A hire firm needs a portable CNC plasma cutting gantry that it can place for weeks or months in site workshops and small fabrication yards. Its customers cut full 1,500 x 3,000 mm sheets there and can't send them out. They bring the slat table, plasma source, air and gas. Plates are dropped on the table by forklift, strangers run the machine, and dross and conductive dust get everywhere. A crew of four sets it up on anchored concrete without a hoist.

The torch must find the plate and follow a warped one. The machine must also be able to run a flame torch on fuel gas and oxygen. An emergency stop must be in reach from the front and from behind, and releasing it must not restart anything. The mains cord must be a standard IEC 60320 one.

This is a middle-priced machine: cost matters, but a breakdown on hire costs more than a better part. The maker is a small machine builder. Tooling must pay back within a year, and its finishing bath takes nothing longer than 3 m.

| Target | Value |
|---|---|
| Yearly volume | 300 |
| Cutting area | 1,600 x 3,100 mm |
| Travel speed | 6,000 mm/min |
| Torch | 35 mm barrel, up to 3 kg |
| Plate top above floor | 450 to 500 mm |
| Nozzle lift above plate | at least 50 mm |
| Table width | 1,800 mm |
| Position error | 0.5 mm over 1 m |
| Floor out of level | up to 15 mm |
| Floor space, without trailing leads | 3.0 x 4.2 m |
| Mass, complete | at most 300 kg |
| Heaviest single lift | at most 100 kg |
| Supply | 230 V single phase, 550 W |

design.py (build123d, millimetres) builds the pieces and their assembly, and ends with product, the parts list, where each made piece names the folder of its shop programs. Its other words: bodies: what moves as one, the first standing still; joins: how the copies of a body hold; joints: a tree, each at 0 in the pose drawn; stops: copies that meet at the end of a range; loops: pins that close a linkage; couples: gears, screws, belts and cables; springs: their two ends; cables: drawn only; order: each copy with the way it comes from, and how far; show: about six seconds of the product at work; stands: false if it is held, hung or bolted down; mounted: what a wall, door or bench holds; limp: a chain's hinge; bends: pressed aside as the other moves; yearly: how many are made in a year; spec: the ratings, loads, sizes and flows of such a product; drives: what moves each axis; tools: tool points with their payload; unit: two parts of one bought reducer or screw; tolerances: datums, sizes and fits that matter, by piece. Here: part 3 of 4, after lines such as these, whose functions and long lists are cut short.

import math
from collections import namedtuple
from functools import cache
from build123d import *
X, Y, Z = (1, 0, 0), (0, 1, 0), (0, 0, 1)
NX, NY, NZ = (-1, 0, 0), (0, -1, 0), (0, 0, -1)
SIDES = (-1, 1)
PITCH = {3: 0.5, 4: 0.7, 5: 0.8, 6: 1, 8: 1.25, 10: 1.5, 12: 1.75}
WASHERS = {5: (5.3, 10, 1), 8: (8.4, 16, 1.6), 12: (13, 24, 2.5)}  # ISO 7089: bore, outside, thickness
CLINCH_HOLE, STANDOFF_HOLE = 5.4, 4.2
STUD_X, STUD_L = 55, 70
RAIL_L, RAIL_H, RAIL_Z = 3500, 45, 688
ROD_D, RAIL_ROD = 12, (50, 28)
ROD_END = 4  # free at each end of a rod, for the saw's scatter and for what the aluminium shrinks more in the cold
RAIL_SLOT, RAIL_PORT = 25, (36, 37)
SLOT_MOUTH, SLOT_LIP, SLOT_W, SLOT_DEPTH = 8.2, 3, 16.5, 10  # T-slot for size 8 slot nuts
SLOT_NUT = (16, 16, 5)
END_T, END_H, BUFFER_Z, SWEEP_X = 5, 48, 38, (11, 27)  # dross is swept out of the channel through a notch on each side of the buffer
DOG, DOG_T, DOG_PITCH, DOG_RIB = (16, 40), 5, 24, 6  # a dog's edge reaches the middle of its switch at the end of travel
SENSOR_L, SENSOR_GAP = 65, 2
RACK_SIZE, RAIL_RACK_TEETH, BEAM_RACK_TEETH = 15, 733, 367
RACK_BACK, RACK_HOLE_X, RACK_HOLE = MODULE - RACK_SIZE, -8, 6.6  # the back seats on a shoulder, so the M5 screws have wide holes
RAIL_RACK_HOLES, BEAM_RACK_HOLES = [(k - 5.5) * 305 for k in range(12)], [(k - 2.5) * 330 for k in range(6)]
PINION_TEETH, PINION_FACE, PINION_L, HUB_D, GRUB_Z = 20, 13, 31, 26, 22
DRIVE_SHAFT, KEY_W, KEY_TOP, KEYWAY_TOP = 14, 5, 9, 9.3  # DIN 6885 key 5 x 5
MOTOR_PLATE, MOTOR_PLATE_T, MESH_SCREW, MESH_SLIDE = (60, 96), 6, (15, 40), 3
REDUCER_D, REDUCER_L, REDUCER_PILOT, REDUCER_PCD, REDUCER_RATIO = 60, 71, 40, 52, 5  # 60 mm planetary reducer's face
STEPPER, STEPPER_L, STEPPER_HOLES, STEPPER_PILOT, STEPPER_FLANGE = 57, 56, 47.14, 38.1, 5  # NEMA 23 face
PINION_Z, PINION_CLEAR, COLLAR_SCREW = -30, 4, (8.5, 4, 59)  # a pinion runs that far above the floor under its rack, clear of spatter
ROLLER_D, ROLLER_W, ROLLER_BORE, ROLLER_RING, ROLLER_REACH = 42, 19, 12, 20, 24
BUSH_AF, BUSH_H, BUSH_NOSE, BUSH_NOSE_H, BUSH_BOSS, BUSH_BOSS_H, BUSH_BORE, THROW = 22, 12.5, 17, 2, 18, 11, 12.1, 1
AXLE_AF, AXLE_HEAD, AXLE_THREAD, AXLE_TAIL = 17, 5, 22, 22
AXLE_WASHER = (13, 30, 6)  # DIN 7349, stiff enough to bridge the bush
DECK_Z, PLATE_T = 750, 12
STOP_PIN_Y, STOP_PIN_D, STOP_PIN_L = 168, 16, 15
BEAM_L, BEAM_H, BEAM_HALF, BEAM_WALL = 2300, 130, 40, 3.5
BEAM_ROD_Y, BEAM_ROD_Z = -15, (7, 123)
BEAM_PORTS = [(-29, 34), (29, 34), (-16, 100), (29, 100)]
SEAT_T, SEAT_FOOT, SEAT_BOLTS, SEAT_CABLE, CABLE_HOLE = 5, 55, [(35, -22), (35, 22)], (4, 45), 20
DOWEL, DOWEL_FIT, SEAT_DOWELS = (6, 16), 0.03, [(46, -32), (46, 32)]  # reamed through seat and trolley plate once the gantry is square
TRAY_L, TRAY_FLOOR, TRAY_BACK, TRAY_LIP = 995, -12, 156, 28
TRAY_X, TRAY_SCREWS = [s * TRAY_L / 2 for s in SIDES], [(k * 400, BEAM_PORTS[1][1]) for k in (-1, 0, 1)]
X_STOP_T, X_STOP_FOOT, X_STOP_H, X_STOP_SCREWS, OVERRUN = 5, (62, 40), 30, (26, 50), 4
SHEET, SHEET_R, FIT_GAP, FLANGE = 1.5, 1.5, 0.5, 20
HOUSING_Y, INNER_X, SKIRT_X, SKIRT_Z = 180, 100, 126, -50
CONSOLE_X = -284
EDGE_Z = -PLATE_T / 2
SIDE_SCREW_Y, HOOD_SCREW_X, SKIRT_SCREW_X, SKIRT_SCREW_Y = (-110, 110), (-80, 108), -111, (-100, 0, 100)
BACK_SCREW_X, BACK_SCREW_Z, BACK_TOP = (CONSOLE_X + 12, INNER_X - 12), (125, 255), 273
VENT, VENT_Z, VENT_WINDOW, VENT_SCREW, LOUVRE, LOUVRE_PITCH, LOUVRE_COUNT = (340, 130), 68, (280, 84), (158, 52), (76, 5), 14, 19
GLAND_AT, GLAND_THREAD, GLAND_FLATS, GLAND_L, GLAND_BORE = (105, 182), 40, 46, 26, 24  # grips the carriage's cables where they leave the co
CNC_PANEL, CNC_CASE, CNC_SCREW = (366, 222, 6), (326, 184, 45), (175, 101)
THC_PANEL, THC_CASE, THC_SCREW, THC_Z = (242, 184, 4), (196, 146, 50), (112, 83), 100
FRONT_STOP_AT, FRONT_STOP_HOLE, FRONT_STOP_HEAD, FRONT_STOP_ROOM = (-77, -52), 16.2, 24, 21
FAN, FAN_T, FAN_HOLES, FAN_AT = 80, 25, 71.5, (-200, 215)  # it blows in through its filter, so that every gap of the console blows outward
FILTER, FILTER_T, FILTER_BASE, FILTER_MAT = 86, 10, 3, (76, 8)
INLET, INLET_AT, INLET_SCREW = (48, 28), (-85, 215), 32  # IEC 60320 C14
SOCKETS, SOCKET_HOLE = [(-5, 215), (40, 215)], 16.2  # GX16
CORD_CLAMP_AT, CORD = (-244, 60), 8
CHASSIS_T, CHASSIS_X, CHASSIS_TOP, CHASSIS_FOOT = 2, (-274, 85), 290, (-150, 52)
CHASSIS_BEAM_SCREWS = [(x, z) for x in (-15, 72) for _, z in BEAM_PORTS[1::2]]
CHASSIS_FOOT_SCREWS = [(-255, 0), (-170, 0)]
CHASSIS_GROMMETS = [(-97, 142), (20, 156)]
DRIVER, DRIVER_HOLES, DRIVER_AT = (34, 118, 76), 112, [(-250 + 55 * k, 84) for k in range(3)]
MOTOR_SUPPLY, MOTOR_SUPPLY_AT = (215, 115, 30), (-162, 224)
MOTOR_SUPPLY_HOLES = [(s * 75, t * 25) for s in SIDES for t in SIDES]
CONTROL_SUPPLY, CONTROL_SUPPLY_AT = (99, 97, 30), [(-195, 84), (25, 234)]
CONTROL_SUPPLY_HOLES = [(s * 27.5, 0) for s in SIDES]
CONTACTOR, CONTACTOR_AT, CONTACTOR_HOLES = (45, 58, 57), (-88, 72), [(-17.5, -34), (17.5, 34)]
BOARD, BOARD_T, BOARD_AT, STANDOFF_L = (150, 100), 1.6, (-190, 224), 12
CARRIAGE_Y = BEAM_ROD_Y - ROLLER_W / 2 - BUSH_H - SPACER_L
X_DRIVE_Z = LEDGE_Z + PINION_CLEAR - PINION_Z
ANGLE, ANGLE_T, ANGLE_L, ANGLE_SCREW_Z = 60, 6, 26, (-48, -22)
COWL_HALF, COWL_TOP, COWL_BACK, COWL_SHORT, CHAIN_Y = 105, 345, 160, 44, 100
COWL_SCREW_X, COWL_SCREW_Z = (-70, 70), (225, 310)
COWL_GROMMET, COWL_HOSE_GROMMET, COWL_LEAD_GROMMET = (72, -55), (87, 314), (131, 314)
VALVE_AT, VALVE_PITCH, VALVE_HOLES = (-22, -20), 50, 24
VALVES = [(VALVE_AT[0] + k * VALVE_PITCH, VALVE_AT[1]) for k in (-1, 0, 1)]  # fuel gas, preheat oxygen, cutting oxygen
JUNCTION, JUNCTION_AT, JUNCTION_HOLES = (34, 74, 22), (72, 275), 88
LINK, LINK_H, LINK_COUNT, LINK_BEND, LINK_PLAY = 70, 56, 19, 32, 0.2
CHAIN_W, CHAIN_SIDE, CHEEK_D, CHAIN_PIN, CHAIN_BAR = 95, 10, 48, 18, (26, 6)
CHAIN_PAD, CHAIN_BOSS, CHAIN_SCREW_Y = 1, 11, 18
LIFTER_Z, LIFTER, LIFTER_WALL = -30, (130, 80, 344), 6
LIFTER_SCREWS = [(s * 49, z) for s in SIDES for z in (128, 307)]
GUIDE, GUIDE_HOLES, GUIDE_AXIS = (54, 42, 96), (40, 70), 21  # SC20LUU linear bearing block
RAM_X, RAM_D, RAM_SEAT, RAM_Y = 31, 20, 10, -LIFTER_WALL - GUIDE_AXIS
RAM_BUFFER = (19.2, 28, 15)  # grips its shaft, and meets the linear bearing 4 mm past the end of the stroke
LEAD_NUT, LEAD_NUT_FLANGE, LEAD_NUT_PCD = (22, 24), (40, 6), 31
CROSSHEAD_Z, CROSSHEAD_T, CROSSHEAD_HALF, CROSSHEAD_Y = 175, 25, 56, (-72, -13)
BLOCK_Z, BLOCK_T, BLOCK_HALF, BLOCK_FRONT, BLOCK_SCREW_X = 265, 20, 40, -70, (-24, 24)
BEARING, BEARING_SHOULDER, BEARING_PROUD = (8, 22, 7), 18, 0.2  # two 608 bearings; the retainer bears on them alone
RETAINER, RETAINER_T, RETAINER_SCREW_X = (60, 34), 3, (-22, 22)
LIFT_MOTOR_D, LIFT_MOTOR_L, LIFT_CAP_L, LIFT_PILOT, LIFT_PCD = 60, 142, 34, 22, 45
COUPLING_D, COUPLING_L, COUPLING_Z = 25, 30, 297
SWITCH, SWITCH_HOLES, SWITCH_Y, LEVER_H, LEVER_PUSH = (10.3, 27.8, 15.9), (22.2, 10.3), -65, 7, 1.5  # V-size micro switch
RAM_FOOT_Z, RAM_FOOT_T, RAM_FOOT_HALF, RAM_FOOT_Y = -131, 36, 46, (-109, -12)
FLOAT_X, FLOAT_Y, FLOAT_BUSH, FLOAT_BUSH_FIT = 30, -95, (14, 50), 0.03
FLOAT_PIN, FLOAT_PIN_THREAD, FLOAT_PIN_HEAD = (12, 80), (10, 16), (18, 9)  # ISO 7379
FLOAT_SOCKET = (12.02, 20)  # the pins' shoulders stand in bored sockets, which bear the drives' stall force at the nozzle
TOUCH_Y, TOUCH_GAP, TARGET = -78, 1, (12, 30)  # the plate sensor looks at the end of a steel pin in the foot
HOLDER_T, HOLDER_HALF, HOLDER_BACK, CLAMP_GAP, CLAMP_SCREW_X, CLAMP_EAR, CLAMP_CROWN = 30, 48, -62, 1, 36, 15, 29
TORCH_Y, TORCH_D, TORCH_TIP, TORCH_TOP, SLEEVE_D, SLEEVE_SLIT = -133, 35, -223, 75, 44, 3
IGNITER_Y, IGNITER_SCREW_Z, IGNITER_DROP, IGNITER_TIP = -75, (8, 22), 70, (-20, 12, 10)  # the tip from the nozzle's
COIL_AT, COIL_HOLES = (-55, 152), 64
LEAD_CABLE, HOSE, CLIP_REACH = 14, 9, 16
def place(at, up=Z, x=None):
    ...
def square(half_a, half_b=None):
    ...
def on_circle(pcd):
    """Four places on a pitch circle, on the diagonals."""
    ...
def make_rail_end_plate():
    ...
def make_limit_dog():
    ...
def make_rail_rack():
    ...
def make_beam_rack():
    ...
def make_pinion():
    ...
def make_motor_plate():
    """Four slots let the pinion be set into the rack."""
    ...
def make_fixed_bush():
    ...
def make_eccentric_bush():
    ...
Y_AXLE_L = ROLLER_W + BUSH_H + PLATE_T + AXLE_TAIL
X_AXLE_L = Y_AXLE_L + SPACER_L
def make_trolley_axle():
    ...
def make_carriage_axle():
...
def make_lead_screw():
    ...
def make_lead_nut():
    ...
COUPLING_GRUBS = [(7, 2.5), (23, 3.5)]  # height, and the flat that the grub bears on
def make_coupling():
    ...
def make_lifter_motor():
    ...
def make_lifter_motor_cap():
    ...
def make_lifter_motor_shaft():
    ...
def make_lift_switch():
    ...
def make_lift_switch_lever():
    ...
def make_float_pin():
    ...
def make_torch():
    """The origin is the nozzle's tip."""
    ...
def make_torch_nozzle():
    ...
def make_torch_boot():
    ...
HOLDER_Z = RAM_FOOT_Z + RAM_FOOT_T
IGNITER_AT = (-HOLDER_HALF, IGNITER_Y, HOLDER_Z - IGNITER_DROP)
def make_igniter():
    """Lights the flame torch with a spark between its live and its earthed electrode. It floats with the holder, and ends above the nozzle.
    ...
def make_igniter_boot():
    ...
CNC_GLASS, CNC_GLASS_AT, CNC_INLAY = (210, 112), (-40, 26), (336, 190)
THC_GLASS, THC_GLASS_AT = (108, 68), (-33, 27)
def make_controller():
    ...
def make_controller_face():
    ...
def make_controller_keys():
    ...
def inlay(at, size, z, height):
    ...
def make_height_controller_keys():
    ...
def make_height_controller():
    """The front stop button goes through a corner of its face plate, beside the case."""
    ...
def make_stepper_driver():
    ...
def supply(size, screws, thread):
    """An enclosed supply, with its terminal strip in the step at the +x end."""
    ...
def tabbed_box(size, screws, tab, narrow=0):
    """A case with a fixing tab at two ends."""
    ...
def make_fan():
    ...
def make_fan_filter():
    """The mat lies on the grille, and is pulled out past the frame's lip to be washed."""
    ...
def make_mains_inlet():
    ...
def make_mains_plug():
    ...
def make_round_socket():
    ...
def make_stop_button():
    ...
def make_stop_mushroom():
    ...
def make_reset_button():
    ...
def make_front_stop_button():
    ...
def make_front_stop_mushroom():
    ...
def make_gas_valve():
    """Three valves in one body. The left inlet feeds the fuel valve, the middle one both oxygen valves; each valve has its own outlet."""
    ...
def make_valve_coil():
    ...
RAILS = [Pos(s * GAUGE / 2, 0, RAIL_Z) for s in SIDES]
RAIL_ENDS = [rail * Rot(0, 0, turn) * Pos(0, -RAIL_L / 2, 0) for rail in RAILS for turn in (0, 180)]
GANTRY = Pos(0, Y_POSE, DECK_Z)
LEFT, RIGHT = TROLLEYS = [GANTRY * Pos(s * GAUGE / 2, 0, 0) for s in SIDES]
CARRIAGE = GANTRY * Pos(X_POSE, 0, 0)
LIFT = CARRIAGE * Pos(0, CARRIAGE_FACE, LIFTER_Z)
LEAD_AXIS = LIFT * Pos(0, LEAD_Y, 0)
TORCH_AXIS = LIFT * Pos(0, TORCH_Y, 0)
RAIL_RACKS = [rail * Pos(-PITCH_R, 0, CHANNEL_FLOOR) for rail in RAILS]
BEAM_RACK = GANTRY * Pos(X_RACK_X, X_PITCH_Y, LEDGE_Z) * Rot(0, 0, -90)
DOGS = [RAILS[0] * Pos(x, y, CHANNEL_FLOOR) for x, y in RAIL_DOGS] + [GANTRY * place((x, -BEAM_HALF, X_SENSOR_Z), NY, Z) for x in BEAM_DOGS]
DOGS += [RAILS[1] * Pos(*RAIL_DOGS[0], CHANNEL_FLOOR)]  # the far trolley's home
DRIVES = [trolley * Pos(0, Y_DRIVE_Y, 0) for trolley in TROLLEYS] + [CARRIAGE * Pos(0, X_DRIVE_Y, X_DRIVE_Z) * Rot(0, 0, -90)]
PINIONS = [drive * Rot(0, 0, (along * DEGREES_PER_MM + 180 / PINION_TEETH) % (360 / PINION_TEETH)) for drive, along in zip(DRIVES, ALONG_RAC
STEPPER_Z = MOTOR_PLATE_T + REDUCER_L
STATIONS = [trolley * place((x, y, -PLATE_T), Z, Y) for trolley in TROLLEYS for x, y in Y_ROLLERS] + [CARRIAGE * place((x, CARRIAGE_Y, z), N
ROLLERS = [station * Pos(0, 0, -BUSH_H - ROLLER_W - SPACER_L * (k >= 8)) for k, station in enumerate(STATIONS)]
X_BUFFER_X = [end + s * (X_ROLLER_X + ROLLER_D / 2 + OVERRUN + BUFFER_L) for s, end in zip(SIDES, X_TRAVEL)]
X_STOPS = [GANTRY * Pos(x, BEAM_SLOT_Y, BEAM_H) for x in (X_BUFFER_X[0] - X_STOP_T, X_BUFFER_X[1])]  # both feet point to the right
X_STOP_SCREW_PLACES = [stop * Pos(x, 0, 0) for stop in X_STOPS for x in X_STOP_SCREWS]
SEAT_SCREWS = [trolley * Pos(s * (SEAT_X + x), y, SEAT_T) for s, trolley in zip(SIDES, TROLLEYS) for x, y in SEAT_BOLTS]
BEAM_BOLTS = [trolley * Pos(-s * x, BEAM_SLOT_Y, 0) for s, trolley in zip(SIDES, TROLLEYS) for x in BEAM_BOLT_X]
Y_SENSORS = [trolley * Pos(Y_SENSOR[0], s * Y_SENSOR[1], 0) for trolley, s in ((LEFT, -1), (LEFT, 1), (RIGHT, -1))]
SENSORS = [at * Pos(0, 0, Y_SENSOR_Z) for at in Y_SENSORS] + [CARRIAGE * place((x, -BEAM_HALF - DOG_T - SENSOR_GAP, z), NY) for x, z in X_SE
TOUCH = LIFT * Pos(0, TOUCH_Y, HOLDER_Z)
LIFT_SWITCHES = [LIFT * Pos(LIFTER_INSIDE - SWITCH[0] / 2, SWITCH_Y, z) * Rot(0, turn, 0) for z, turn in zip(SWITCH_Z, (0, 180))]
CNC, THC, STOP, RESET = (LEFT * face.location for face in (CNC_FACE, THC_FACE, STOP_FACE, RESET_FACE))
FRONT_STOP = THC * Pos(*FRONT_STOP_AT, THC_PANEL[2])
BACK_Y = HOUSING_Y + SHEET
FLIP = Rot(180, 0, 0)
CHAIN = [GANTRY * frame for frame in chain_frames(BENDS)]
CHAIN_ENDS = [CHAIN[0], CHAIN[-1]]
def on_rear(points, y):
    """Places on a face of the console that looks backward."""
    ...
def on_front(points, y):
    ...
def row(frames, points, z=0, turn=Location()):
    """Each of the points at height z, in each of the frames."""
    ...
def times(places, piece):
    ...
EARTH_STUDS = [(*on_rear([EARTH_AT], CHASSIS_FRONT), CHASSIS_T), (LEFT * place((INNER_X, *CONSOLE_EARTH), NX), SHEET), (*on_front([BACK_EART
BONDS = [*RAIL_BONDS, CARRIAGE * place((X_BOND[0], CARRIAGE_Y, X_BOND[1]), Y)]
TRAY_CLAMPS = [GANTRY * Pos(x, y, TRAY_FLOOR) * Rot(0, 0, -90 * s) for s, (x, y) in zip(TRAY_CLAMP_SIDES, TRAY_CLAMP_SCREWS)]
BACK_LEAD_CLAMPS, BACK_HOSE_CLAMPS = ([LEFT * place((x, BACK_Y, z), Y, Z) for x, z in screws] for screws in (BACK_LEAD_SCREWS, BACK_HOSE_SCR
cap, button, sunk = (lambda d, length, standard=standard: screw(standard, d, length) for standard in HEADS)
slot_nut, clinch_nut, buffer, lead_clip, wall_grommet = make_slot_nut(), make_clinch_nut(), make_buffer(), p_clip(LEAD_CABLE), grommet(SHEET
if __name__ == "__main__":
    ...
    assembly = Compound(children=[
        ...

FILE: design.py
        *times([rail * place((s * RAIL_ROD[0], ROD_END - RAIL_L / 2, RAIL_ROD[1]), Y) for rail in RAILS for s in SIDES], shaft(ROD_D, RAIL_L - 2 * ROD_END)),  # Rail guide rod
        *times(RAIL_RACKS, make_rail_rack()),  # Rail rack
        BEAM_RACK * make_beam_rack(),  # Beam rack-1
        *times(row(RAIL_RACKS, [(RACK_HOLE_X, y) for y in RAIL_RACK_HOLES], RACK_SIZE) + row([BEAM_RACK], [(RACK_HOLE_X, y) for y in BEAM_RACK_HOLES], RACK_SIZE), button(5, 25)),  # Rack screw
        *times(DOGS, make_limit_dog()),  # Limit dog
        *times(row(DOGS, [(0, s * DOG_PITCH / 2) for s in SIDES], DOG_T), sunk(4, 12)),  # Dog screw
        *times(RAIL_ENDS, make_rail_end_plate()),  # Rail end plate
        *times([end * place((s * RAIL_PORT[0], -END_T, RAIL_PORT[1]), NY) for end in RAIL_ENDS for s in SIDES], cap(6, 16)),  # End plate screw, thread lock
        *times([end * place((0, 0, BUFFER_Z), Y) for end in RAIL_ENDS], buffer),  # Buffer
        *times([GANTRY * place((x, BEAM_ROD_Y, X_BUFFER_Z), way) for x, way in zip(X_BUFFER_X, (X, NX))], buffer),  # Buffer

        LEFT * make_console_trolley_plate(),  # Console trolley plate-1
        RIGHT * make_far_trolley_plate(),  # Far trolley plate-1
        *times([at for k, at in enumerate(STATIONS) if k % 4 < 2], make_fixed_bush()),  # Fixed bush
        *times([at * Pos(THROW, 0, 0) for k, at in enumerate(STATIONS) if k % 4 >= 2], make_eccentric_bush()),  # Eccentric bush
        *times(row(ROLLERS[8:], [(0, 0)], ROLLER_W), make_roller_spacer()),  # Roller spacer
        *times(ROLLERS, ring(ROLLER_BORE, ROLLER_RING, ROLLER_W)),  # Track roller inner ring
        *times(ROLLERS, make_roller_outer_ring()),  # Track roller outer ring
        *times(ROLLERS[:8], make_trolley_axle()),  # Trolley axle
        *times(ROLLERS[8:], make_carriage_axle()),  # Carriage axle
        *times(row(STATIONS, [(0, 0)], PLATE_T), ring(*AXLE_WASHER)),  # Axle washer
        *times(row(STATIONS, [(0, 0)], PLATE_T + AXLE_WASHER[2]), nut(12, collar=3.6)),  # Axle nut
        *times(row(TROLLEYS, [(0, s * STOP_PIN_Y) for s in SIDES], -PLATE_T), make_stop_pin()),  # Stop pin
        *times(row(TROLLEYS, [(0, s * STOP_PIN_Y) for s in SIDES]), cap(6, 20)),  # Stop pin screw
        *times(SENSORS, make_sensor()),  # Proximity switch
        TOUCH * Pos(0, 0, TOUCH_GAP) * make_sensor(),  # Plate sensor-1
        TOUCH * Pos(0, 0, -TARGET[1]) * shaft(*TARGET),  # Sensor target-1
        *times([*Y_SENSORS, *[CARRIAGE * place(p, NY) for p in on_carriage(X_SENSORS)], TOUCH * Pos(0, 0, HOLDER_T)], nut(12, height=6)),  # Switch nut

        *times(DRIVES, make_motor_plate()),  # Motor plate
        *times(row(DRIVES, square(*MESH_SCREW), MOTOR_PLATE_T), ring(*WASHERS[5])),  # Mesh washer
        *times(row(DRIVES, square(*MESH_SCREW), MOTOR_PLATE_T + WASHERS[5][2]), cap(5, 16)),  # Mesh screw, thread lock
        *times(row(DRIVES, [(0, 0)], MOTOR_PLATE_T), make_reducer()),  # Reducer
        *times(row(PINIONS, [(0, 0)], MOTOR_PLATE_T), make_reducer_output()),  # Reducer output
        *times(row(DRIVES, [(0, 0)], MOTOR_PLATE_T), make_reducer_input()),  # Reducer input
        *times([drive * Pos(0, 0, MOTOR_PLATE_T) * place(COLLAR_SCREW, Y) for drive in DRIVES], cap(4, 12)),  # Collar screw
        *times(row(DRIVES, on_circle(REDUCER_PCD), 0, FLIP), cap(5, 12)),  # Reducer screw, thread lock
        *times(row(DRIVES, [(0, 0)], STEPPER_Z), make_stepper()),  # Stepper motor
        *times(row(DRIVES, [(0, 0)], STEPPER_Z), make_stepper_rotor()),  # Stepper rotor
        *times(row(DRIVES, square(STEPPER_HOLES / 2), STEPPER_Z + STEPPER_FLANGE), cap(4, 12)),  # Motor screw, thread lock
        *times(row(PINIONS, [(0, 0)], PINION_Z), make_pinion()),  # Pinion
        *times([at * place(p, up) for at in PINIONS for p, up in (((KEY_TOP + 5, 0, PINION_Z + GRUB_Z), X), ((0, DRIVE_SHAFT / 2 + 5, PINION_Z + GRUB_Z), Y))], set_screw(5, 5)),  # Pinion grub screw, thread lock

        GANTRY * make_beam(),  # Beam-1
        *times([GANTRY * place((ROD_END - BEAM_L / 2, BEAM_ROD_Y, z), X) for z in BEAM_ROD_Z], shaft(ROD_D, BEAM_L - 2 * ROD_END)),  # Beam guide rod
        LEFT * Pos(-SEAT_X, 0, 0) * make_left_beam_seat(),  # Left beam seat-1
        RIGHT * Pos(SEAT_X, 0, 0) * make_right_beam_seat(),  # Right beam seat-1
        *times([GANTRY * place((s * (BEAM_L / 2 + SEAT_T), *SEAT_CABLE), (s, 0, 0)) for s in SIDES], grommet(SEAT_T, CABLE_HOLE, 0.8)),  # Seat grommet
        *times([GANTRY * place((s * (BEAM_L / 2 + SEAT_T), y, z), (s, 0, 0)) for s in SIDES for y, z in BEAM_PORTS], cap(8, 20)),  # Beam end screw, thread lock
        *times(SEAT_SCREWS, ring(*WASHERS[8])),  # Seat washer
        *times(row(SEAT_SCREWS, [(0, 0)], WASHERS[8][2]), cap(8, 16)),  # Seat screw, thread lock
        *times([trolley * Pos(s * (SEAT_X + x), y, SEAT_T - DOWEL[1]) for s, trolley in zip(SIDES, TROLLEYS) for x, y in SEAT_DOWELS], shaft(*DOWEL)),  # Seat dowel
        *times(row(BEAM_BOLTS, [(0, 0)], -PLATE_T, FLIP), cap(6, 20)),  # Beam screw
        *times([*row(BEAM_BOLTS, [(0, 0)], SLOT_LIP, Rot(0, 0, 90)), *row(X_STOP_SCREW_PLACES, [(0, 0)], -SLOT_LIP, Rot(180, 0, 90))], slot_nut),  # Beam slot nut
        *times([GANTRY * Pos(x, 0, 0) for x in TRAY_X], make_chain_tray()),  # Chain tray
        *times([GANTRY * place((middle + x, BEAM_HALF + SHEET, z), Y) for middle in TRAY_X for x, z in TRAY_SCREWS], button(5, 10)),  # Tray screw, thread lock
        *times(TRAY_CLAMPS[:2] + BACK_HOSE_CLAMPS, p_clip(HOSE)),  # Hose clamp
        *times(row([GANTRY], TRAY_CLAMP_SCREWS, TRAY_FLOOR + 2), button(4, 10)),  # Hose clamp screw
        *times(row([GANTRY], TRAY_CLAMP_SCREWS, TRAY_FLOOR - SHEET, FLIP), nut(4, collar=1.8)),  # Hose clamp nut
        *times(X_STOPS, make_carriage_stop()),  # Carriage stop
        *times(row(X_STOP_SCREW_PLACES, [(0, 0)], X_STOP_T), button(6, 12)),  # Stop screw, thread lock
        *times(CHAIN[1:-1], make_chain_link()),  # Chain link
        *times(CHAIN_ENDS, make_chain_end_link()),  # Chain end link
        *times([link * place((0, s * (CHAIN_W / 2 - CHAIN_SIDE), 0), (0, s, 0)) for link in CHAIN[1:] for s in SIDES], shaft(CHAIN_PIN, CHAIN_SIDE + 0.5)),  # Chain pin
        *times([end * Pos(hole) * Pos(0, 0, -SHEET) * FLIP for end in CHAIN_ENDS for hole in CHAIN_END_HOLES], button(5, 12)),  # Chain screw

        LEFT * make_console_shell(),  # Console shell-1
        LEFT * make_console_outer_side(),  # Console outer side-1
        LEFT * make_console_inner_side(),  # Console inner side-1
        LEFT * make_console_back(),  # Console back-1
        LEFT * make_console_skirt(),  # Console skirt-1
        LEFT * place((CONSOLE_X, 0, VENT_Z), NX, NY) * make_vent_panel(),  # Vent panel-1
        *times([*row([CNC], CNC_SCREWS, -SHEET, FLIP), *row([THC], THC_SCREWS, -SHEET, FLIP), *[LEFT * place((CONSOLE_X + SHEET, y, z), X) for y, z in VENT_SCREWS],
                *on_front(BACK_SCREWS, HOUSING_Y - SHEET), *on_front(DRIVER_SCREWS + CONTACTOR_SCREWS, CHASSIS_FRONT),
                *on_front(INLET_SCREWS + BACK_CLAMP_SCREWS, HOUSING_Y)], clinch_nut),  # Clinch nut
        *times([LEFT * place((CONSOLE_X - SHEET, y, z), NX) for y, z in VENT_SCREWS], button(4, 8)),  # Vent screw
        *times(row([LEFT], [(SKIRT_SCREW_X, y) for y in SKIRT_SCREW_Y], -PLATE_T - SHEET, FLIP), button(4, 10)),  # Skirt screw
        *times([LEFT * place((x, y, EDGE_Z), way) for x, way in ((CONSOLE_X, NX), (INNER_X, X)) for y in SIDE_SCREW_Y], button(4, 10)),  # Console screw
        *times(on_rear([*BACK_SCREWS, *[(x, EDGE_Z) for x in BACK_SCREW_X]], BACK_Y), button(4, 10)),  # Back screw
        RIGHT * make_far_hood_shell(),  # Far hood shell-1
        RIGHT * Pos(-INNER_X, 0, 0) * make_far_hood_inner_side(),  # Far hood inner side-1
        RIGHT * Pos(SKIRT_X - SHEET, 0, 0) * make_far_hood_outer_side(),  # Far hood outer side-1
        *times([*[RIGHT * place((SKIRT_X, y, EDGE_Z), X) for y in SIDE_SCREW_Y], *[RIGHT * place((x, HOUSING_Y, EDGE_Z), Y) for x in HOOD_SCREW_X]], button(4, 10)),  # Hood screw
        LEFT * place((INNER_X, *GLAND_AT), X) * make_cable_gland(),  # Cable gland-1
        LEFT * place((INNER_X - SHEET, *GLAND_AT), NX) * nut(GLAND_THREAD, GLAND_FLATS, 6),  # Gland nut-1
        *times([CARRIAGE * Pos(*COWL_GROMMET, COWL_TOP), *[CARRIAGE * place((-COWL_HALF, *at), NX) for at in (COWL_HOSE_GROMMET, COWL_LEAD_GROMMET)]], wall_grommet),  # Grommet

        CNC * make_controller(),  # CNC controller-1
        CNC * make_controller_keys(),  # CNC controller keys-1
        CNC * make_controller_face(),  # CNC controller face-1
        CNC * inlay(CNC_GLASS_AT, CNC_GLASS, 3, 1.5),  # CNC controller screen-1
        THC * make_height_controller(),  # Height controller-1
        THC * make_height_controller_keys(),  # Height controller keys-1
        THC * inlay(THC_GLASS_AT, THC_GLASS, 2, 1.5),  # Height controller display-1
        FRONT_STOP * make_front_stop_button(),  # Front emergency stop button-1
        FRONT_STOP * make_front_stop_mushroom(),  # Front emergency stop head-1
        *times([*row([CNC], CNC_SCREWS, CNC_PANEL[2]), *row([THC], THC_SCREWS, THC_PANEL[2])], button(4, 12)),  # Panel screw
        STOP * make_stop_button(),  # Emergency stop button-1
        STOP * make_stop_mushroom(),  # Emergency stop head-1
        RESET * make_reset_button(),  # Reset button-1
        *times(row([STOP, RESET], [(0, 0)], -SHEET, FLIP), nut(22, 27, 5)),  # Stop button nut
        LEFT * make_electronics_plate(),  # Electronics plate-1
        *times(on_rear(CHASSIS_BEAM_SCREWS, CHASSIS_REAR) + row([LEFT], CHASSIS_FOOT_SCREWS, CHASSIS_T), button(4, 10)),  # Electronics plate screw
        *times(on_rear(CHASSIS_GROMMETS, CHASSIS_REAR), grommet(CHASSIS_T)),  # Plate grommet
        *times(on_rear(DRIVER_AT, CHASSIS_REAR), make_stepper_driver()),  # Stepper driver
        *times(on_rear([CONTACTOR_AT], CHASSIS_REAR), tabbed_box(CONTACTOR, [(-x, y) for x, y in CONTACTOR_HOLES], 4)),  # Contactor
        *times(on_rear(DRIVER_SCREWS + CONTACTOR_SCREWS, CHASSIS_REAR + 4), cap(4, 10)),  # Driver screw
        *times(on_front([MOTOR_SUPPLY_AT], CHASSIS_FRONT), supply(MOTOR_SUPPLY, MOTOR_SUPPLY_HOLES, 4)),  # Motor supply
        *times(on_rear(MOTOR_SUPPLY_SCREWS, CHASSIS_REAR), button(4, 6)),  # Motor supply screw
        *times(on_front(CONTROL_SUPPLY_AT, CHASSIS_FRONT), supply(CONTROL_SUPPLY, CONTROL_SUPPLY_HOLES, 3)),  # Control supply
        *times(on_rear(CONTROL_SUPPLY_SCREWS, CHASSIS_REAR), cap(3, 6)),  # Control supply screw
        *times(on_rear(STANDOFFS, CHASSIS_FRONT), ring(3, STANDOFF_HOLE, STANDOFF_L)),  # Board standoff
        *times(on_rear([BOARD_AT], CHASSIS_FRONT + STANDOFF_L), make_relay_board()),  # Relay board
        *times(on_rear(STANDOFFS, CHASSIS_FRONT + STANDOFF_L + BOARD_T), cap(3, 6)),  # Board screw
        *times([stud for stud, _ in EARTH_STUDS], make_earth_stud()),  # Earth stud
        *times([stud * Pos(0, 0, sheet + 1) for stud, sheet in EARTH_STUDS], nut(4, collar=1.8)),  # Earth nut
        *times([stud * Pos(0, 0, sheet) for stud, sheet in EARTH_STUDS] + BONDS, ring(4.3, 10, 1)),  # Earth lug
        *times(row(BONDS, [(0, 0)], 1), button(4, 10)),  # Earth screw
        *times(on_front([FAN_AT], HOUSING_Y), make_fan()),  # Fan
        *times(on_rear([FAN_AT], BACK_Y), make_fan_filter()),  # Fan filter
        *times(on_rear([FAN_AT], BACK_Y), shaft(*FILTER_MAT)),  # Fan filter mat
        *times(on_rear(FAN_SCREWS, BACK_Y + FILTER_BASE), button(4, 12)),  # Fan screw
        *times(on_rear([INLET_AT], BACK_Y), make_mains_inlet()),  # Mains inlet
        *times(on_rear(INLET_SCREWS, BACK_Y + 3), button(4, 10)),  # Inlet screw

        *times(on_rear(SOCKETS, BACK_Y), make_round_socket()),  # Plasma socket
        *times([*on_front(SOCKETS, HOUSING_Y), THC * Pos(*FRONT_STOP_AT) * FLIP], nut(16, 19, 3)),  # Socket nut
        *times([CARRIAGE * place((-COWL_HALF, COWL_SCREW_Y, COWL_SCREW_Z[1]), NX, NZ), TRAY_CLAMPS[2], *BACK_LEAD_CLAMPS], lead_clip),  # Lead clip
        *times(on_rear([CORD_CLAMP_AT], BACK_Y), p_clip(CORD)),  # Cord clamp
        *times(on_rear([INLET_AT], BACK_Y), make_mains_plug()),  # Mains plug
        *times([CARRIAGE * place((-COWL_HALF - 2, COWL_SCREW_Y, COWL_SCREW_Z[1]), NX), *on_rear(BACK_CLAMP_SCREWS, BACK_Y + 2)], button(4, 10)),  # Clip screw

        CARRIAGE * make_carriage_plate(),  # Carriage plate-1
        *times(row([CARRIAGE], [(s * MESH_SCREW[1], CARRIAGE_Y) for s in SIDES], X_DRIVE_Z), make_motor_angle()),  # Motor angle
        *times([CARRIAGE * place((x, CARRIAGE_Y + ANGLE_T, z), Y) for x, z in ANGLE_SCREWS], cap(6, 16)),  # Angle screw, thread lock
        *times([CARRIAGE * place(p, NY) for p in on_carriage(X_GROMMETS)], grommet(PLATE_T, CABLE_HOLE, 0.8)),  # Carriage grommet
        CARRIAGE * make_carriage_cowl(),  # Carriage cowl-1
        *times([*row([CARRIAGE], [(x, COWL_SCREW_Y) for x in COWL_SCREW_X], COWL_TOP), CARRIAGE * place((-COWL_HALF, COWL_SCREW_Y, COWL_SCREW_Z[0]), NX)], button(4, 10)),  # Cowl screw
        CARRIAGE * Pos(*VALVE_AT, COWL_TOP) * make_gas_valve(),  # Gas valve-1
        *times(row([CARRIAGE], VALVES, COWL_TOP), make_valve_coil()),  # Gas valve coil
        *times(row([CARRIAGE], VALVE_SCREWS, COWL_UNDER, FLIP), button(4, 8)),  # Valve screw
        CARRIAGE * place((JUNCTION_AT[0], CARRIAGE_Y, JUNCTION_AT[1]), Y, NX) * tabbed_box(JUNCTION, [(0, s * JUNCTION_HOLES / 2) for s in SIDES], 3, 10),  # Junction box-1
        *times([CARRIAGE * place((x, CARRIAGE_Y + 3, z), Y) for x, z in JUNCTION_SCREWS], button(4, 10)),  # Junction screw

        LIFT * make_lifter_body(),  # Lifter body-1
        *times([LIFT * place((x, -LIFTER_WALL, z), NY) for x, z in LIFTER_SCREWS], cap(6, 16)),  # Lifter screw, thread lock
        *times(row([LIFT], [(s * RAM_X, -LIFTER_WALL) for s in SIDES]), make_guide_block()),  # Linear bearing block
        *times([LIFT * place((x, 0, z), Y) for x, z in GUIDE_SCREWS + BLOCK_SCREWS], cap(6, 16)),  # Block screw
        *times([LIFT * place((x, 0, z), Y) for x, z in TOP_SCREWS], sunk(6, 16)),  # Lifter top screw
        *times(row([LIFT], RAMS, RAM_Z), make_ram()),  # Lifter shaft
        *times(row([LIFT], RAMS, CROSSHEAD_Z, FLIP), ring(*RAM_BUFFER)),  # Shaft buffer
        LIFT * Pos(0, 0, CROSSHEAD_Z) * make_crosshead(),  # Crosshead-1
        LIFT * Pos(0, 0, RAM_FOOT_Z) * make_lifter_foot(),  # Lifter foot-1
        *times(row([LIFT], RAMS, CROSSHEAD_Z + RAM_SEAT + RAM_WEB) + row([LIFT], RAMS, RAM_Z - RAM_WEB, FLIP), cap(6, 20)),  # Shaft screw
        LEAD_AXIS * make_lead_screw(),  # Lead screw-1
        LEAD_AXIS * Pos(0, 0, CROSSHEAD_Z) * make_lead_nut(),  # Lead screw nut-1
        *times(row([LIFT], LEAD_NUT_SCREWS, CROSSHEAD_Z - LEAD_NUT_FLANGE[1], FLIP), cap(4, 16)),  # Nut flange screw
        LIFT * Pos(0, 0, BLOCK_Z) * make_bearing_block(),  # Bearing block-1
        *times([LEAD_AXIS * Pos(0, 0, BEARING_Z + k * BEARING[2]) for k in range(2)], ring(BEARING[0], 12.5, BEARING[2])),  # Bearing inner ring
        *times([LEAD_AXIS * Pos(0, 0, BEARING_Z + k * BEARING[2]) for k in range(2)], ring(13, *BEARING[1:])),  # Bearing outer ring
        LEAD_AXIS * Pos(0, 0, RETAINER_Z) * make_bearing_retainer(),  # Bearing retainer-1
        *times(row([LEAD_AXIS], [(x, 0) for x in RETAINER_SCREW_X], RETAINER_Z + RETAINER_T), button(4, 10)),  # Retainer screw
        LEAD_AXIS * Pos(0, 0, RETAINER_Z) * nut(8, collar=2.4),  # Bearing nut-1
        LEAD_AXIS * Pos(0, 0, COUPLING_Z) * make_coupling(),  # Coupling-1
        *times([LEAD_AXIS * place((0, -flat - 8, COUPLING_Z + z), NY) for z, flat in COUPLING_GRUBS], set_screw(4, 8)),  # Coupling grub screw, thread lock
        LIFT * Pos(0, 0, TOP_Z) * make_lifter_top(),  # Lifter top-1
        LEAD_AXIS * Pos(0, 0, LIFTER[2]) * make_lifter_motor(),  # Lifter motor-1
        LEAD_AXIS * Pos(0, 0, LIFTER[2]) * make_lifter_motor_cap(),  # Lifter motor brush cap-1
        LEAD_AXIS * Pos(0, 0, LIFTER[2]) * make_lifter_motor_shaft(),  # Lifter motor shaft-1
        *times(row([LIFT], LIFT_MOTOR_SCREWS, TOP_Z, FLIP), cap(5, 20)),  # Lifter motor screw
        *times(LIFT_SWITCHES, make_lift_switch()),  # Lift limit switch
        *times(LIFT_SWITCHES, make_lift_switch_lever()),  # Lift limit switch lever
        *times([LIFT * place((LIFTER[0] / 2, y, z), X) for y, z in SWITCH_SCREWS], cap(3, 20)),  # Lift switch screw
        *times([LIFT * place((LIFTER_INSIDE - SWITCH[0], y, z), NX) for y, z in SWITCH_SCREWS], nut(3)),  # Lift switch nut
        LIFT * place((LIFTER[0] / 2, *COIL_AT), X, Y) * tabbed_box((40, COIL_HOLES - 14, 32), [(0, s * COIL_HOLES / 2) for s in SIDES], 3, 20),  # Ignition module-1
        *times([LIFT * place((LIFTER[0] / 2 + 3, y, z), X) for y, z in COIL_SCREWS], button(4, 8)),  # Ignition module screw
        LIFT * Pos(IGNITER_AT) * make_igniter(),  # Igniter-1
        LIFT * Pos(IGNITER_AT) * make_igniter_boot(),  # Igniter boot-1
        *times([LIFT * place((-HOLDER_HALF - 2, IGNITER_Y, HOLDER_Z + z), NX) for z in IGNITER_SCREW_Z], button(4, 8)),  # Igniter screw
        *times(row([LIFT], FLOAT_PINS, HOLDER_Z - FLOAT_SOCKET[1]), make_float_pin()),  # Float pin
        *times(row([LIFT], FLOAT_PINS, HOLDER_Z), ring(FLOAT_PIN[0] + 0.08, FLOAT_BUSH[0] + FLOAT_BUSH_FIT, FLOAT_BUSH[1])),  # Float bush
        *times(row([LIFT], FLOAT_PINS, HOLDER_Z + HOLDER_T), make_float_spring()),  # Float spring
        LIFT * Pos(0, 0, HOLDER_Z) * make_torch_holder(),  # Torch holder-1
        TORCH_AXIS * Pos(0, 0, HOLDER_Z) * make_clamp_cap(),  # Clamp cap-1
        TORCH_AXIS * Pos(0, 0, HOLDER_Z) * make_torch_sleeve(),  # Torch sleeve-1
        *times([TORCH_AXIS * place((s * CLAMP_SCREW_X, -CLAMP_EAR, HOLDER_Z + HOLDER_T / 2), NY) for s in SIDES], cap(6, 30)),  # Clamp screw
        TORCH_AXIS * Pos(0, 0, TORCH_TIP) * make_torch(),  # Plasma torch-1
        TORCH_AXIS * Pos(0, 0, TORCH_TIP) * make_torch_nozzle(),  # Torch nozzle-1
        TORCH_AXIS * Pos(0, 0, TORCH_TOP) * make_torch_boot(),  # Torch boot-1
    ])


# ---------------------------------------------------------------- the product

BLUE, BLACK, ALUMINIUM, ZINC = "#2f8be0 paint", "black paint", "aluminium", "zinc steel"
S235, DC01, AL6061, AL6063, TURNING_STEEL = "mild steel S235", "steel DC01", "aluminium 6061-T6", "aluminium 6063-T6", "free-cutting steel 11SMnPb30"


def made(material, finish, *names, **more):
    return {name: {"folder": name.lower().replace(" ", "_"), "material": material, "finish": finish, **more} for name in names}


def standard(size, *names):
    return {name: {"bought": size} for name in names}


def unit(what, *parts):
    """A bought unit: each of its parts is a name, a finish, a material, grams and, if it has any, threads."""
    return {name: {"bought": what, "finish": finish, "material": material, "grams": grams, **({"threads": threads} if threads else {})} for name, finish, material, grams, *threads in parts}


def thread(d, start, way, length, male=False, pitch=None):
    return {"male": male, "d": d, "pitch": pitch or PITCH[d], "from": list(start), "to": list(Vector(start) + Vector(way) * length)}


def fine_threads(bores):
    return [thread(bore.tap, point, bore.along, bore.depth, pitch=bore.pitch) for bore in bores if bore.tap == 12 for point in bore.points]


SLOT_NUT_THREAD = thread(6, (0, 0, 0.5 - SLOT_LIP), Z, SLOT_NUT[2] + SLOT_LIP - 0.5)
SENSOR_THREAD = thread(12, (0, 0, 0), Z, SENSOR_L - 3, True, 1)
PIECES = {
    **made(S235, BLACK, "Post foot", "Post leg", "Post tie", "Post cap", "Rail end plate", "Carriage stop"),
    **made(S235, ZINC, "Levelling pad", "Limit dog", "Motor plate", "Left beam seat", "Right beam seat", "Motor angle", "Bearing retainer"),
    **made(AL6063, "clear anodised aluminium", "Lifter body"),
    **made(AL6063, "clear anodised aluminium", "Beam", set=True),
    **made(AL6063, ALUMINIUM, "Rail", set=True),  # left as extruded, for it is longer than the anodising tank
    **made("steel C45", "dark grey oiled steel", "Rail rack", "Beam rack"),
    **made("steel C45", "blackened steel", "Pinion"),
    **made(TURNING_STEEL, ZINC, "Fixed bush", "Eccentric bush", "Roller spacer", "Stop pin"),
    **made("steel C45", "blackened steel", "Trolley axle", threads=[thread(12, (0, 0, Y_AXLE_L), NZ, AXLE_THREAD, True)]),
    **made("steel C45", "blackened steel", "Carriage axle", threads=[thread(12, (0, 0, X_AXLE_L), NZ, AXLE_THREAD, True)]),
    **made(AL6061, "black anodised", "Console trolley plate", threads=fine_threads(CONSOLE_DECK_BORES)),
    **made(AL6061, "black anodised", "Far trolley plate", threads=fine_threads(FAR_DECK_BORES)),
    **made(AL6061, "black anodised", "Carriage plate", threads=fine_threads(CARRIAGE_BORES)),
    **made(AL6061, ALUMINIUM, "Torch holder", threads=fine_threads(HOLDER_BORES)),
    **made(AL6061, ALUMINIUM, "Lifter top", "Bearing block", "Crosshead", "Lifter foot", "Clamp cap"),
    **made(DC01, BLUE, "Console shell", "Console outer side", "Console inner side", "Console back", "Console skirt", "Far hood shell", "Far hood inner side", "Far hood outer side"),
    **made(DC01, BLACK, "Vent panel", "Chain tray", "Carriage cowl"),
    **made("galvanised steel DX51D", ZINC, "Electronics plate"),
    **made("phenolic laminate", "#f1efe0 plastic", "Torch sleeve"),
    **made("spring steel", "steel", "Float spring"),
    **made("FR4", "green plastic", "Relay board"),
    **standard(f"ROD M12x{STUD_L}", "Levelling stud"),
    **standard("ISO4032 M12", "Levelling nut", "Levelling lock nut"),
    **standard("ISO7040 M12", "Axle nut"),
    **standard("ISO7089 M12", "Levelling washer"),
    **standard("ISO7089 M8", "Seat washer"),
    **standard("ISO7089 M5", "Mesh washer"),
    **standard("ISO4035 M12x1", "Switch nut"),
    **standard("ISO7040 M8", "Bearing nut"),
    **standard("ISO10511 M4", "Earth nut", "Hose clamp nut"),
    **standard("ISO4032 M3", "Lift switch nut"),
    **standard("ISO4762 M8x20", "Beam end screw, thread lock"),
    **standard("ISO4762 M8x16", "Seat screw, thread lock"),
    **standard("ISO4762 M6x30", "Clamp screw"),
    **standard("ISO4762 M6x20", "Pad screw", "Stop pin screw", "Beam screw", "Shaft screw"),
    **standard("ISO4762 M6x16", "End plate screw, thread lock", "Angle screw, thread lock", "Lifter screw, thread lock", "Block screw"),
    **standard("ISO4762 M5x20", "Lifter motor screw"),
    **standard("ISO4762 M5x16", "Mesh screw, thread lock"),
    **standard("ISO4762 M5x12", "Reducer screw, thread lock"),
    **standard("ISO4762 M4x16", "Nut flange screw"),
    **standard("ISO4762 M4x12", "Motor screw, thread lock", "Collar screw"),
    **standard("ISO4762 M4x10", "Driver screw"),
    **standard("ISO4762 M3x20", "Lift switch screw"),
    **standard("ISO4762 M3x6", "Control supply screw", "Board screw"),
    **standard("ISO7380 M6x12", "Stop screw, thread lock"),
    **standard("ISO7380 M5x10", "Tray screw, thread lock"),
    **standard("ISO7380 M5x25", "Rack screw"),
    **standard("ISO7380 M5x12", "Chain screw"),
    **standard("ISO7380 M4x12", "Panel screw", "Fan screw"),
    **standard("ISO7380 M4x10", "Skirt screw", "Electronics plate screw", "Console screw", "Back screw", "Hood screw", "Earth screw", "Inlet screw", "Clip screw", "Hose clamp screw", "Cowl screw", "Junction screw", "Retainer screw"),
    **standard("ISO7380 M4x8", "Vent screw", "Valve screw", "Ignition module screw", "Igniter screw"),
    **standard("ISO7380 M4x6", "Motor supply screw"),
    **standard("ISO10642 M6x16", "Lifter top screw"),
    **standard("ISO10642 M4x12", "Dog screw"),
    **standard("ISO4026 M5x5", "Pinion grub screw, thread lock"),
    **standard("ISO4026 M4x8", "Coupling grub screw, thread lock"),
    **standard("ISO2338 {}x{}".format(*DOWEL), "Seat dowel"),
    **standard("ISO2338 {}x{}".format(*TARGET), "Sensor target"),
    **standard("CLINCH M4", "Clinch nut"),
    **standard(f"STANDOFF M3x{STANDOFF_L}", "Board standoff"),
    **standard("STUD M4x12", "Earth stud"),
    **standard("BEARING 608", "Bearing inner ring", "Bearing outer ring"),
    **unit("heavy washer DIN 7349 M12", ("Axle washer", ZINC, "steel", 27)),
    **unit("T-slot nut M6 for slot 8", ("Rail slot nut", ZINC, "steel", 10, SLOT_NUT_THREAD)),
    **unit("T-slot nut M6, slot 8", ("Beam slot nut", ZINC, "steel", 10, SLOT_NUT_THREAD)),
    **unit(f"hardened chromed shaft 12 h7 x {RAIL_L - 2 * ROD_END}", ("Rail guide rod", "chrome", "steel", 3100)),
    **unit(f"hardened chromed shaft 12 h7 x {BEAM_L - 2 * ROD_END}", ("Beam guide rod", "chrome", "steel", 2040)),
    **unit(f"hardened chromed shaft 20 h7 x {RAM_L}, ends tapped M6", ("Lifter shaft", "chrome", "steel", 705, thread(6, (0, 0, 0), Z, 16), thread(6, (0, 0, RAM_L), NZ, 16))),
    **unit("rubber buffer 15 x 15 with M4 stud", ("Buffer", "black rubber", "rubber", 6, thread(4, (0, 0, 0), NZ, 6, True))),
    **unit("rubber buffer ring 28 x 15 for a 20 mm shaft", ("Shaft buffer", "black rubber", "rubber", 5)),
    **unit("V-groove track roller bearing 12 x 42 x 19, double row, sealed", ("Track roller inner ring", "steel", "steel", 30), ("Track roller outer ring", "steel", "steel", 105)),
    **unit("inductive proximity limit switch M12 x 1, flush, 4 mm range, NPN normally closed, 24 V 10 mA", ("Proximity switch", "nickel", "brass", 40, SENSOR_THREAD)),
    **unit("inductive proximity switch M12 x 1, flush, 2 mm range, NPN normally open, 24 V 10 mA", ("Plate sensor", "nickel", "brass", 40, SENSOR_THREAD)),
    **unit("planetary reducer 60 mm, 5:1, 16 N m, for NEMA 23",
           ("Reducer", ALUMINIUM, "steel", 680, *[thread(5, (x, y, 0), Z, 9) for x, y in on_circle(REDUCER_PCD)], *[thread(4, (x, y, REDUCER_L), NZ, 10) for x, y in square(STEPPER_HOLES / 2)]),
           ("Reducer output", "steel", "steel", 240), ("Reducer input", "steel", "steel", 95, thread(4, (COLLAR_SCREW[0], -0.5, COLLAR_SCREW[2]), NY, 10))),
    **unit("stepper motor NEMA 23, 57 x 56, 1.2 N m, 3 A", ("Stepper motor", BLACK, "steel", 500), ("Stepper rotor", "steel", "steel", 200)),
    **unit("drag chain 44 x 75, pitch 70, R125", ("Chain link", "black plastic", "PA6-GF30", 112), ("Chain pin", "#d8c24a plastic", "acetal (POM)", 3.5),
           ("Chain end link", "black plastic", "PA6-GF30", 118, *[thread(5, hole, Z, CHAIN_PAD + CHAIN_BOSS) for hole in CHAIN_END_HOLES])),
    **unit("split cable gland M40 x 1.5 with an insert for four cables", ("Cable gland", "black plastic", "PA6", 45, thread(GLAND_THREAD, (0, 0, 0), NZ, 10, True, 1.5))),
    **unit("split lock nut M40 x 1.5", ("Gland nut", "black plastic", "PA6", 5, thread(GLAND_THREAD, (0, 0, 0), Z, 6, pitch=1.5))),
    **unit("rubber grommet 36 x 30 for 1.5 mm sheet", ("Grommet", "black rubber", "rubber", 4)),
    **unit("rubber grommet 36 x 30 for 2 mm sheet", ("Plate grommet", "black rubber", "rubber", 4)),
    **unit("rubber push-in grommet 20 x 14 for 5 mm plate", ("Seat grommet", "black rubber", "rubber", 2)),
    **unit("rubber push-in grommet 20 x 14 for 12 mm plate", ("Carriage grommet", "black rubber", "rubber", 3)),
    **unit("nylon hose clamp 9 mm", ("Hose clamp", "black plastic", "PA6", 2)),
    **unit("nylon cord clamp 8 mm", ("Cord clamp", "black plastic", "PA6", 2)),
    **unit("nylon cable clamp 14 mm", ("Lead clip", "black plastic", "PA6", 3)),
    **unit("ring terminal M4, 2.5 mm2", ("Earth lug", "tin", "copper", 0.5)),
    **unit("CNC cutting controller with colour screen and keypad, 24 V 30 W", ("CNC controller", "black plastic", "ABS", 2100), ("CNC controller keys", "#dfe2df plastic", "silicone", 80),
           ("CNC controller face", "#8d9193 plastic", "PC", 80), ("CNC controller screen", "#1d1c28 plastic", "glass", 150)),
    **unit("arc voltage torch height controller with lifter motor driver, 24 V 50 W", ("Height controller", "#f4f4f2 paint", "aluminium", 720),
           ("Height controller keys", "#bfc0c6 plastic", "silicone", 40), ("Height controller display", "#6a6c68 plastic", "glass", 38)),
    **unit("emergency stop button 16 mm, latching, normally closed, 24 V 3 A", ("Front emergency stop button", "black plastic", "PA6", 12, thread(16, (0, 0, 0), NZ, 12, True, 1)),
           ("Front emergency stop head", "#b03a48 plastic", "PA6", 4)),
    **unit("push button 22 mm, normally open, 24 V 3 A", ("Reset button", "blue plastic", "PA6", 30, thread(22, (0, 0, 0), NZ, 12, True, 1.5))),
    **unit("emergency stop button 22 mm, latching, normally closed", ("Emergency stop button", "black plastic", "PA6", 35, thread(22, (0, 0, 0), NZ, 12, True, 1.5)), ("Emergency stop head", "red plastic", "PA6", 12)),
    **unit("panel nut M22 x 1.5", ("Stop button nut", "black plastic", "PA6", 3, thread(22, (0, 0, 0), Z, 5, pitch=1.5))),
    **unit("stepper driver DM542, 20 to 50 V, 4.2 A", ("Stepper driver", "black plastic", "aluminium", 230)),
    **unit("mini contactor 16 A, three poles and a mirror contact, coil 24 V DC 3 W with diode", ("Contactor", "grey plastic", "PA6", 220)),
    **unit("enclosed power supply 230 V to 36 V 9.7 A 350 W", ("Motor supply", ALUMINIUM, "aluminium", 760, *[thread(4, (x, y, 0), Z, 6) for x, y in MOTOR_SUPPLY_HOLES])),
    **unit("enclosed power supply 230 V to 24 V 3.2 A 75 W", ("Control supply", ALUMINIUM, "aluminium", 300, *[thread(3, (x, y, 0), Z, 6) for x, y in CONTROL_SUPPLY_HOLES])),
    **unit("fan 80 x 25, 24 V 2 W, with M4 inserts", ("Fan", "black plastic", "PBT-GF30", 80, *[thread(4, (x, y, 0), Z, 12) for x, y in square(FAN_HOLES / 2)])),
    **unit("fan filter 80 mm with washable mat", ("Fan filter", "black plastic", "PA6 V0", 25), ("Fan filter mat", "dark grey foam", "foam", 2)),
    **unit("mains inlet IEC C14 230 V 6 A with switch, fuse and filter", ("Mains inlet", "black plastic", "PA6-GF30 V0", 90)),
    **unit("mains cord with moulded IEC C13 plug, 3 x 1 mm2", ("Mains plug", "black rubber", "PVC", 30)),
    **unit("round keyed socket GX16", ("Plasma socket", "nickel", "zinc", 10, thread(16, (0, 0, 0), NZ, 9, True, 1))),
    **unit("panel nut M16 x 1", ("Socket nut", "nickel", "brass", 3, thread(16, (0, 0, 0), Z, 3, pitch=1))),
    **unit("manifold of three gas solenoid valves G1/4 with flashback arrestors and blanking caps, each 24 V 6 W",
           ("Gas valve", "brass", "brass", 780, *[thread(4, (x, y, 0), Z, 8) for x, y in square(VALVE_PITCH, VALVE_HOLES / 2)]), ("Gas valve coil", "black plastic", "copper", 130)),
    **unit("junction box with keyed plugs, 10 ways", ("Junction box", "black plastic", "PA6", 90)),
    **unit("linear bearing block SC20LUU", ("Linear bearing block", ALUMINIUM, "aluminium", 560,
                                            *[thread(6, (x, 0, GUIDE[2] / 2 + z), NY, 13) for x, z in square(GUIDE_HOLES[0] / 2, GUIDE_HOLES[1] / 2)])),
    **unit("lead screw Tr12 x 3, stainless, with bronze flange nut", ("Lead screw", "stainless steel", "stainless steel 304", 135, thread(8, (0, 0, LEAD_THREAD_END), NZ, 11, True)),
           ("Lead screw nut", "bronze", "phosphor bronze", 110)),
    **unit("Oldham coupling 25 x 30, bores 6 and 8", ("Coupling", "black anodised", "aluminium", 35, *[thread(4, (0, -COUPLING_D / 2, z), Y, COUPLING_D / 2 - flat - 0.5) for z, flat in COUPLING_GRUBS])),
    **unit("DC gear motor 60 mm, 24 V 30 W, 500 rpm, 0.45 N m, with suppression capacitors",
           ("Lifter motor", "#ececee paint", "steel", 1150, *[thread(5, (x, y, 0), Z, 9) for x, y in on_circle(LIFT_PCD)]),
           ("Lifter motor brush cap", "black plastic", "PA6", 60), ("Lifter motor shaft", "steel", "steel", 50)),
    **unit("micro limit switch with lever and reverse diode, 5 A", ("Lift limit switch", "black plastic", "PBT-GF30", 7), ("Lift limit switch lever", "steel", "stainless spring steel 301", 0.2)),
    **unit("ignition module 24 V 5 W", ("Ignition module", "black plastic", "PBT-GF30", 110)),
    **unit("spark igniter with live and earth electrode, on its bracket", ("Igniter", "stainless steel", "stainless steel 304", 60), ("Igniter boot", "black rubber", "silicone", 12)),
    **unit("shoulder screw ISO 7379 12 x 80", ("Float pin", "blackened steel", "steel", 96, thread(FLOAT_PIN_THREAD[0], (0, 0, 0), NZ, FLOAT_PIN_THREAD[1], True))),
    **unit("dry-running bronze bush 12 x 14 x 50, PTFE lined", ("Float bush", "bronze", "phosphor bronze", 17)),
    **unit("plasma machine torch 100 A, barrel 35", ("Plasma torch", "#f1efe0 plastic", "phenolic laminate", 800), ("Torch nozzle", "copper", "copper", 7)),
    **unit("torch lead boot", ("Torch boot", "#e0a820 rubber", "rubber", 90)),
}
PIECES["Lift limit switch lever"]["flexible"] = True


def copy(name, *numbers):
    return [f"{name}-{n}" for n in numbers or (1,)]


def batch(name, count, k=0, first=0):
    """The k-th lot of count copies, after the first ones."""
    return copy(name, *range(first + k * count + 1, first + (k + 1) * count + 1))


def put(copies, way=None, travel=60):
    return {"put": copies, **({"from": list(way), "travel": travel} if way else {})}


def group(name, *steps):
    return {"group": name, "steps": list(steps)}


def way_of(frame, way):
    return [round(v, 6) for v in (frame * Pos(way)).position - frame.position]


def spot(frame, *at):
    return [round(v, 3) for v in (frame * Pos(*at or (0, 0, 0))).position]


def post_steps(k):
    return [
        group(f"post {k + 1}", put(copy("Post tie", k + 1)), put(copy("Post leg", 2 * k + 1), NX), put(copy("Post leg", 2 * k + 2), X), put(copy("Post foot", k + 1), NZ), put(copy("Post cap", k + 1), Z)),
        put([f"@post {k + 1}"], Z, 100),
    ]


def rail_steps(k):
    nuts = batch("Rail slot nut", 6, k)
    dogs = [put(batch("Limit dog", 2), Z), put(batch("Dog screw", 4), Z)] if k == 0 else [put(copy("Limit dog", 5), Z), put(copy("Dog screw", 9, 10), Z)]
    return [
        group(f"rail {k + 1}", put(copy("Rail", k + 1)), put(copy("Rail guide rod", 2 * k + 1), NX, 30), put(copy("Rail guide rod", 2 * k + 2), X, 30),
              put(nuts[2:4], NY, RAIL_L / 2 + 30), put(nuts[:2], NY, 120), put(nuts[4:], Y, 120),
              put(batch("Levelling pad", 3, k), NZ), put(batch("Pad screw", 6, k), NZ), put(batch("Levelling stud", 6, k), NZ), put(batch("Levelling nut", 6, k), NZ),
              put(copy("Rail rack", k + 1), Z), put(batch("Rack screw", 12, k), Z), *dogs, put(copy("Earth lug", k + 4), Z), put(copy("Earth screw", k + 1), Z)),
        put(batch("Levelling washer", 6, k), Z), put([f"@rail {k + 1}"], Z, 100), put(batch("Levelling washer", 6, k + 2), NZ, 30),
        put(batch("Levelling lock nut", 6, k), NZ, 30),
    ]


def roller_steps(k, inward, outward):
    """Four rollers go on from the plate's inward side, and their nuts from the other; the eccentrics are turned to take out all play, and the nuts tightened to 35 N m."""
    spacers = [put(batch("Roller spacer", 4), inward)] if k == 2 else []
    return [
        put(batch("Fixed bush", 2, k) + batch("Eccentric bush", 2, k), inward), *spacers,
        *[put(copy("Track roller inner ring", n) + copy("Track roller outer ring", n), inward) for n in range(4 * k + 1, 4 * k + 5)],
        put(batch("Carriage axle", 4) if k == 2 else batch("Trolley axle", 4, k), inward, 130),
        put(batch("Axle washer", 4, k), outward), put(batch("Axle nut", 4, k), outward),
    ]


def drive_steps(k):
    n = k + 1
    return [
        group(f"drive {n}", put(copy("Reducer", n) + copy("Reducer output", n) + copy("Reducer input", n)), put(copy("Stepper motor", n) + copy("Stepper rotor", n), Z), put(batch("Motor screw, thread lock", 4, k), Z),
              put(copy("Collar screw", n), way_of(DRIVES[k], Y), 45),
              put(copy("Motor plate", n), NZ), put(batch("Reducer screw, thread lock", 4, k), NZ), put(copy("Pinion", n), NZ),
              put(copy("Pinion grub screw, thread lock", 2 * n - 1), way_of(PINIONS[k], X), 25), put(copy("Pinion grub screw, thread lock", 2 * n), way_of(PINIONS[k], Y), 25)),
        put([f"@drive {n}"], Z, 300),
        put(batch("Mesh washer", 4, k), Z, 160), put(batch("Mesh screw, thread lock", 4, k), Z, 160),
    ]


def trolley_steps(k, plate, *more):
    return group(f"trolley {k + 1}", put(copy(plate)), *roller_steps(k, NZ, Z), put(batch("Stop pin", 2, k), NZ), put(batch("Stop pin screw", 2, k), Z), *more)


def link_steps(k):
    """A link slides in halfway between its own direction and the last one's, and two pins go through both."""
    link = copy("Chain link", k + 1) if k < LINK_COUNT else copy("Chain end link", 2)
    way = Vector(way_of(CHAIN[k], X)) + Vector(way_of(CHAIN[k + 1], X))
    return [put(link, way.normalized(), 50), put(copy("Chain pin", 2 * k + 1), NY, 15), put(copy("Chain pin", 2 * k + 2), Y, 15)]


CHAIN_STEPS = group("chain", put(copy("Chain end link")), *[step for k in range(LINK_COUNT + 1) for step in link_steps(k)])
CNC_OUT, STOP_OUT = way_of(CNC, Z), way_of(STOP, Z)
CARRIAGE_STEPS = group(
    "carriage", put(copy("Carriage plate")), *roller_steps(2, Y, NY), put(batch("Motor angle", 2), Y), put(batch("Angle screw, thread lock", 4), Y),
    put(copy("Proximity switch", 4, 5), NY, 80), put(copy("Switch nut", 4, 5), NY), put(batch("Carriage grommet", 2), NY), put(copy("Junction box"), Y), put(batch("Junction screw", 2), Y),
    put(copy("Earth lug", 6), Y), put(copy("Earth screw", 3), Y))
COWL_STEPS = group(
    "cowl", put(copy("Carriage cowl")), put(copy("Grommet"), Z), put(copy("Grommet", 2, 3), NX),
    put(copy("Gas valve") + batch("Gas valve coil", 3), Z), put(batch("Valve screw", 4), NZ))
# Shaft screws and float pins go in with thread lock; the float pins are tightened to 10 N m.
# The block screws are tightened after the slide has been run from end to end: the linear bearings' at the bottom of the stroke, the bearing block's at the top.
LIFTER_STEPS = [
    group("lead screw", put(copy("Lead screw") + copy("Lead screw nut")), put(copy("Crosshead"), Z, 160), put(batch("Nut flange screw", 4), NZ),
          put(batch("Lifter shaft", 2), NZ), put(batch("Shaft screw", 2), Z), put(batch("Shaft buffer", 2), NZ, 240), put(batch("Linear bearing block", 2), NZ, 220),
          put(copy("Bearing block"), Z), *[put(copy("Bearing inner ring", n) + copy("Bearing outer ring", n), Z) for n in (1, 2)],
          put(copy("Bearing retainer"), Z), put(batch("Retainer screw", 2), Z), put(copy("Bearing nut"), Z), put(copy("Coupling"), Z), put(copy("Coupling grub screw, thread lock", 1), NY)),
    group("lifter motor", put(copy("Lifter top")), put(copy("Lifter motor") + copy("Lifter motor brush cap") + copy("Lifter motor shaft"), Z), put(batch("Lifter motor screw", 4), NZ)),
    group("holder", put(copy("Torch holder")), put(batch("Float bush", 2), Z), put(copy("Plate sensor"), Z), put(copy("Switch nut", 6), Z),
          put(copy("Igniter") + copy("Igniter boot"), NX, 100), put(batch("Igniter screw", 2), NX)),
    group("foot", put(copy("Lifter foot")), put(copy("Sensor target"), Z), put(["@holder"], NY, 80), put(batch("Float spring", 2), Z, 30), put(batch("Float pin", 2), Z, 100)),
    group("lifter", put(copy("Lifter body")), put(["@lead screw"], NY, 120), put(batch("Block screw", 10), Y), put(["@lifter motor"], Z), put(batch("Lifter top screw", 2), Y), put(copy("Coupling grub screw, thread lock", 2), NY),
          *[put(copy("Lift limit switch", n) + copy("Lift limit switch lever", n), NY) for n in (1, 2)], put(batch("Lift switch screw", 4), X), put(batch("Lift switch nut", 4), NX, 5),
          put(copy("Ignition module"), X), put(batch("Ignition module screw", 2), X),
          put(["@foot"], NZ), put(copy("Shaft screw", 3, 4), NZ)),
]
ELECTRONICS_STEPS = group(
    "electronics", put(copy("Electronics plate")), put(batch("Board standoff", 4) + copy("Earth stud") + batch("Clinch nut", 8, 2), NY), put(batch("Plate grommet", 2), Y),
    put(copy("Motor supply") + batch("Control supply", 2), NY), put(batch("Motor supply screw", 4) + batch("Control supply screw", 4), Y),
    put(batch("Stepper driver", 3) + copy("Contactor") + copy("Relay board"), Y), put(batch("Driver screw", 8) + batch("Board screw", 4), Y, 100), put(copy("Earth lug"), Y), put(copy("Earth nut"), Y))
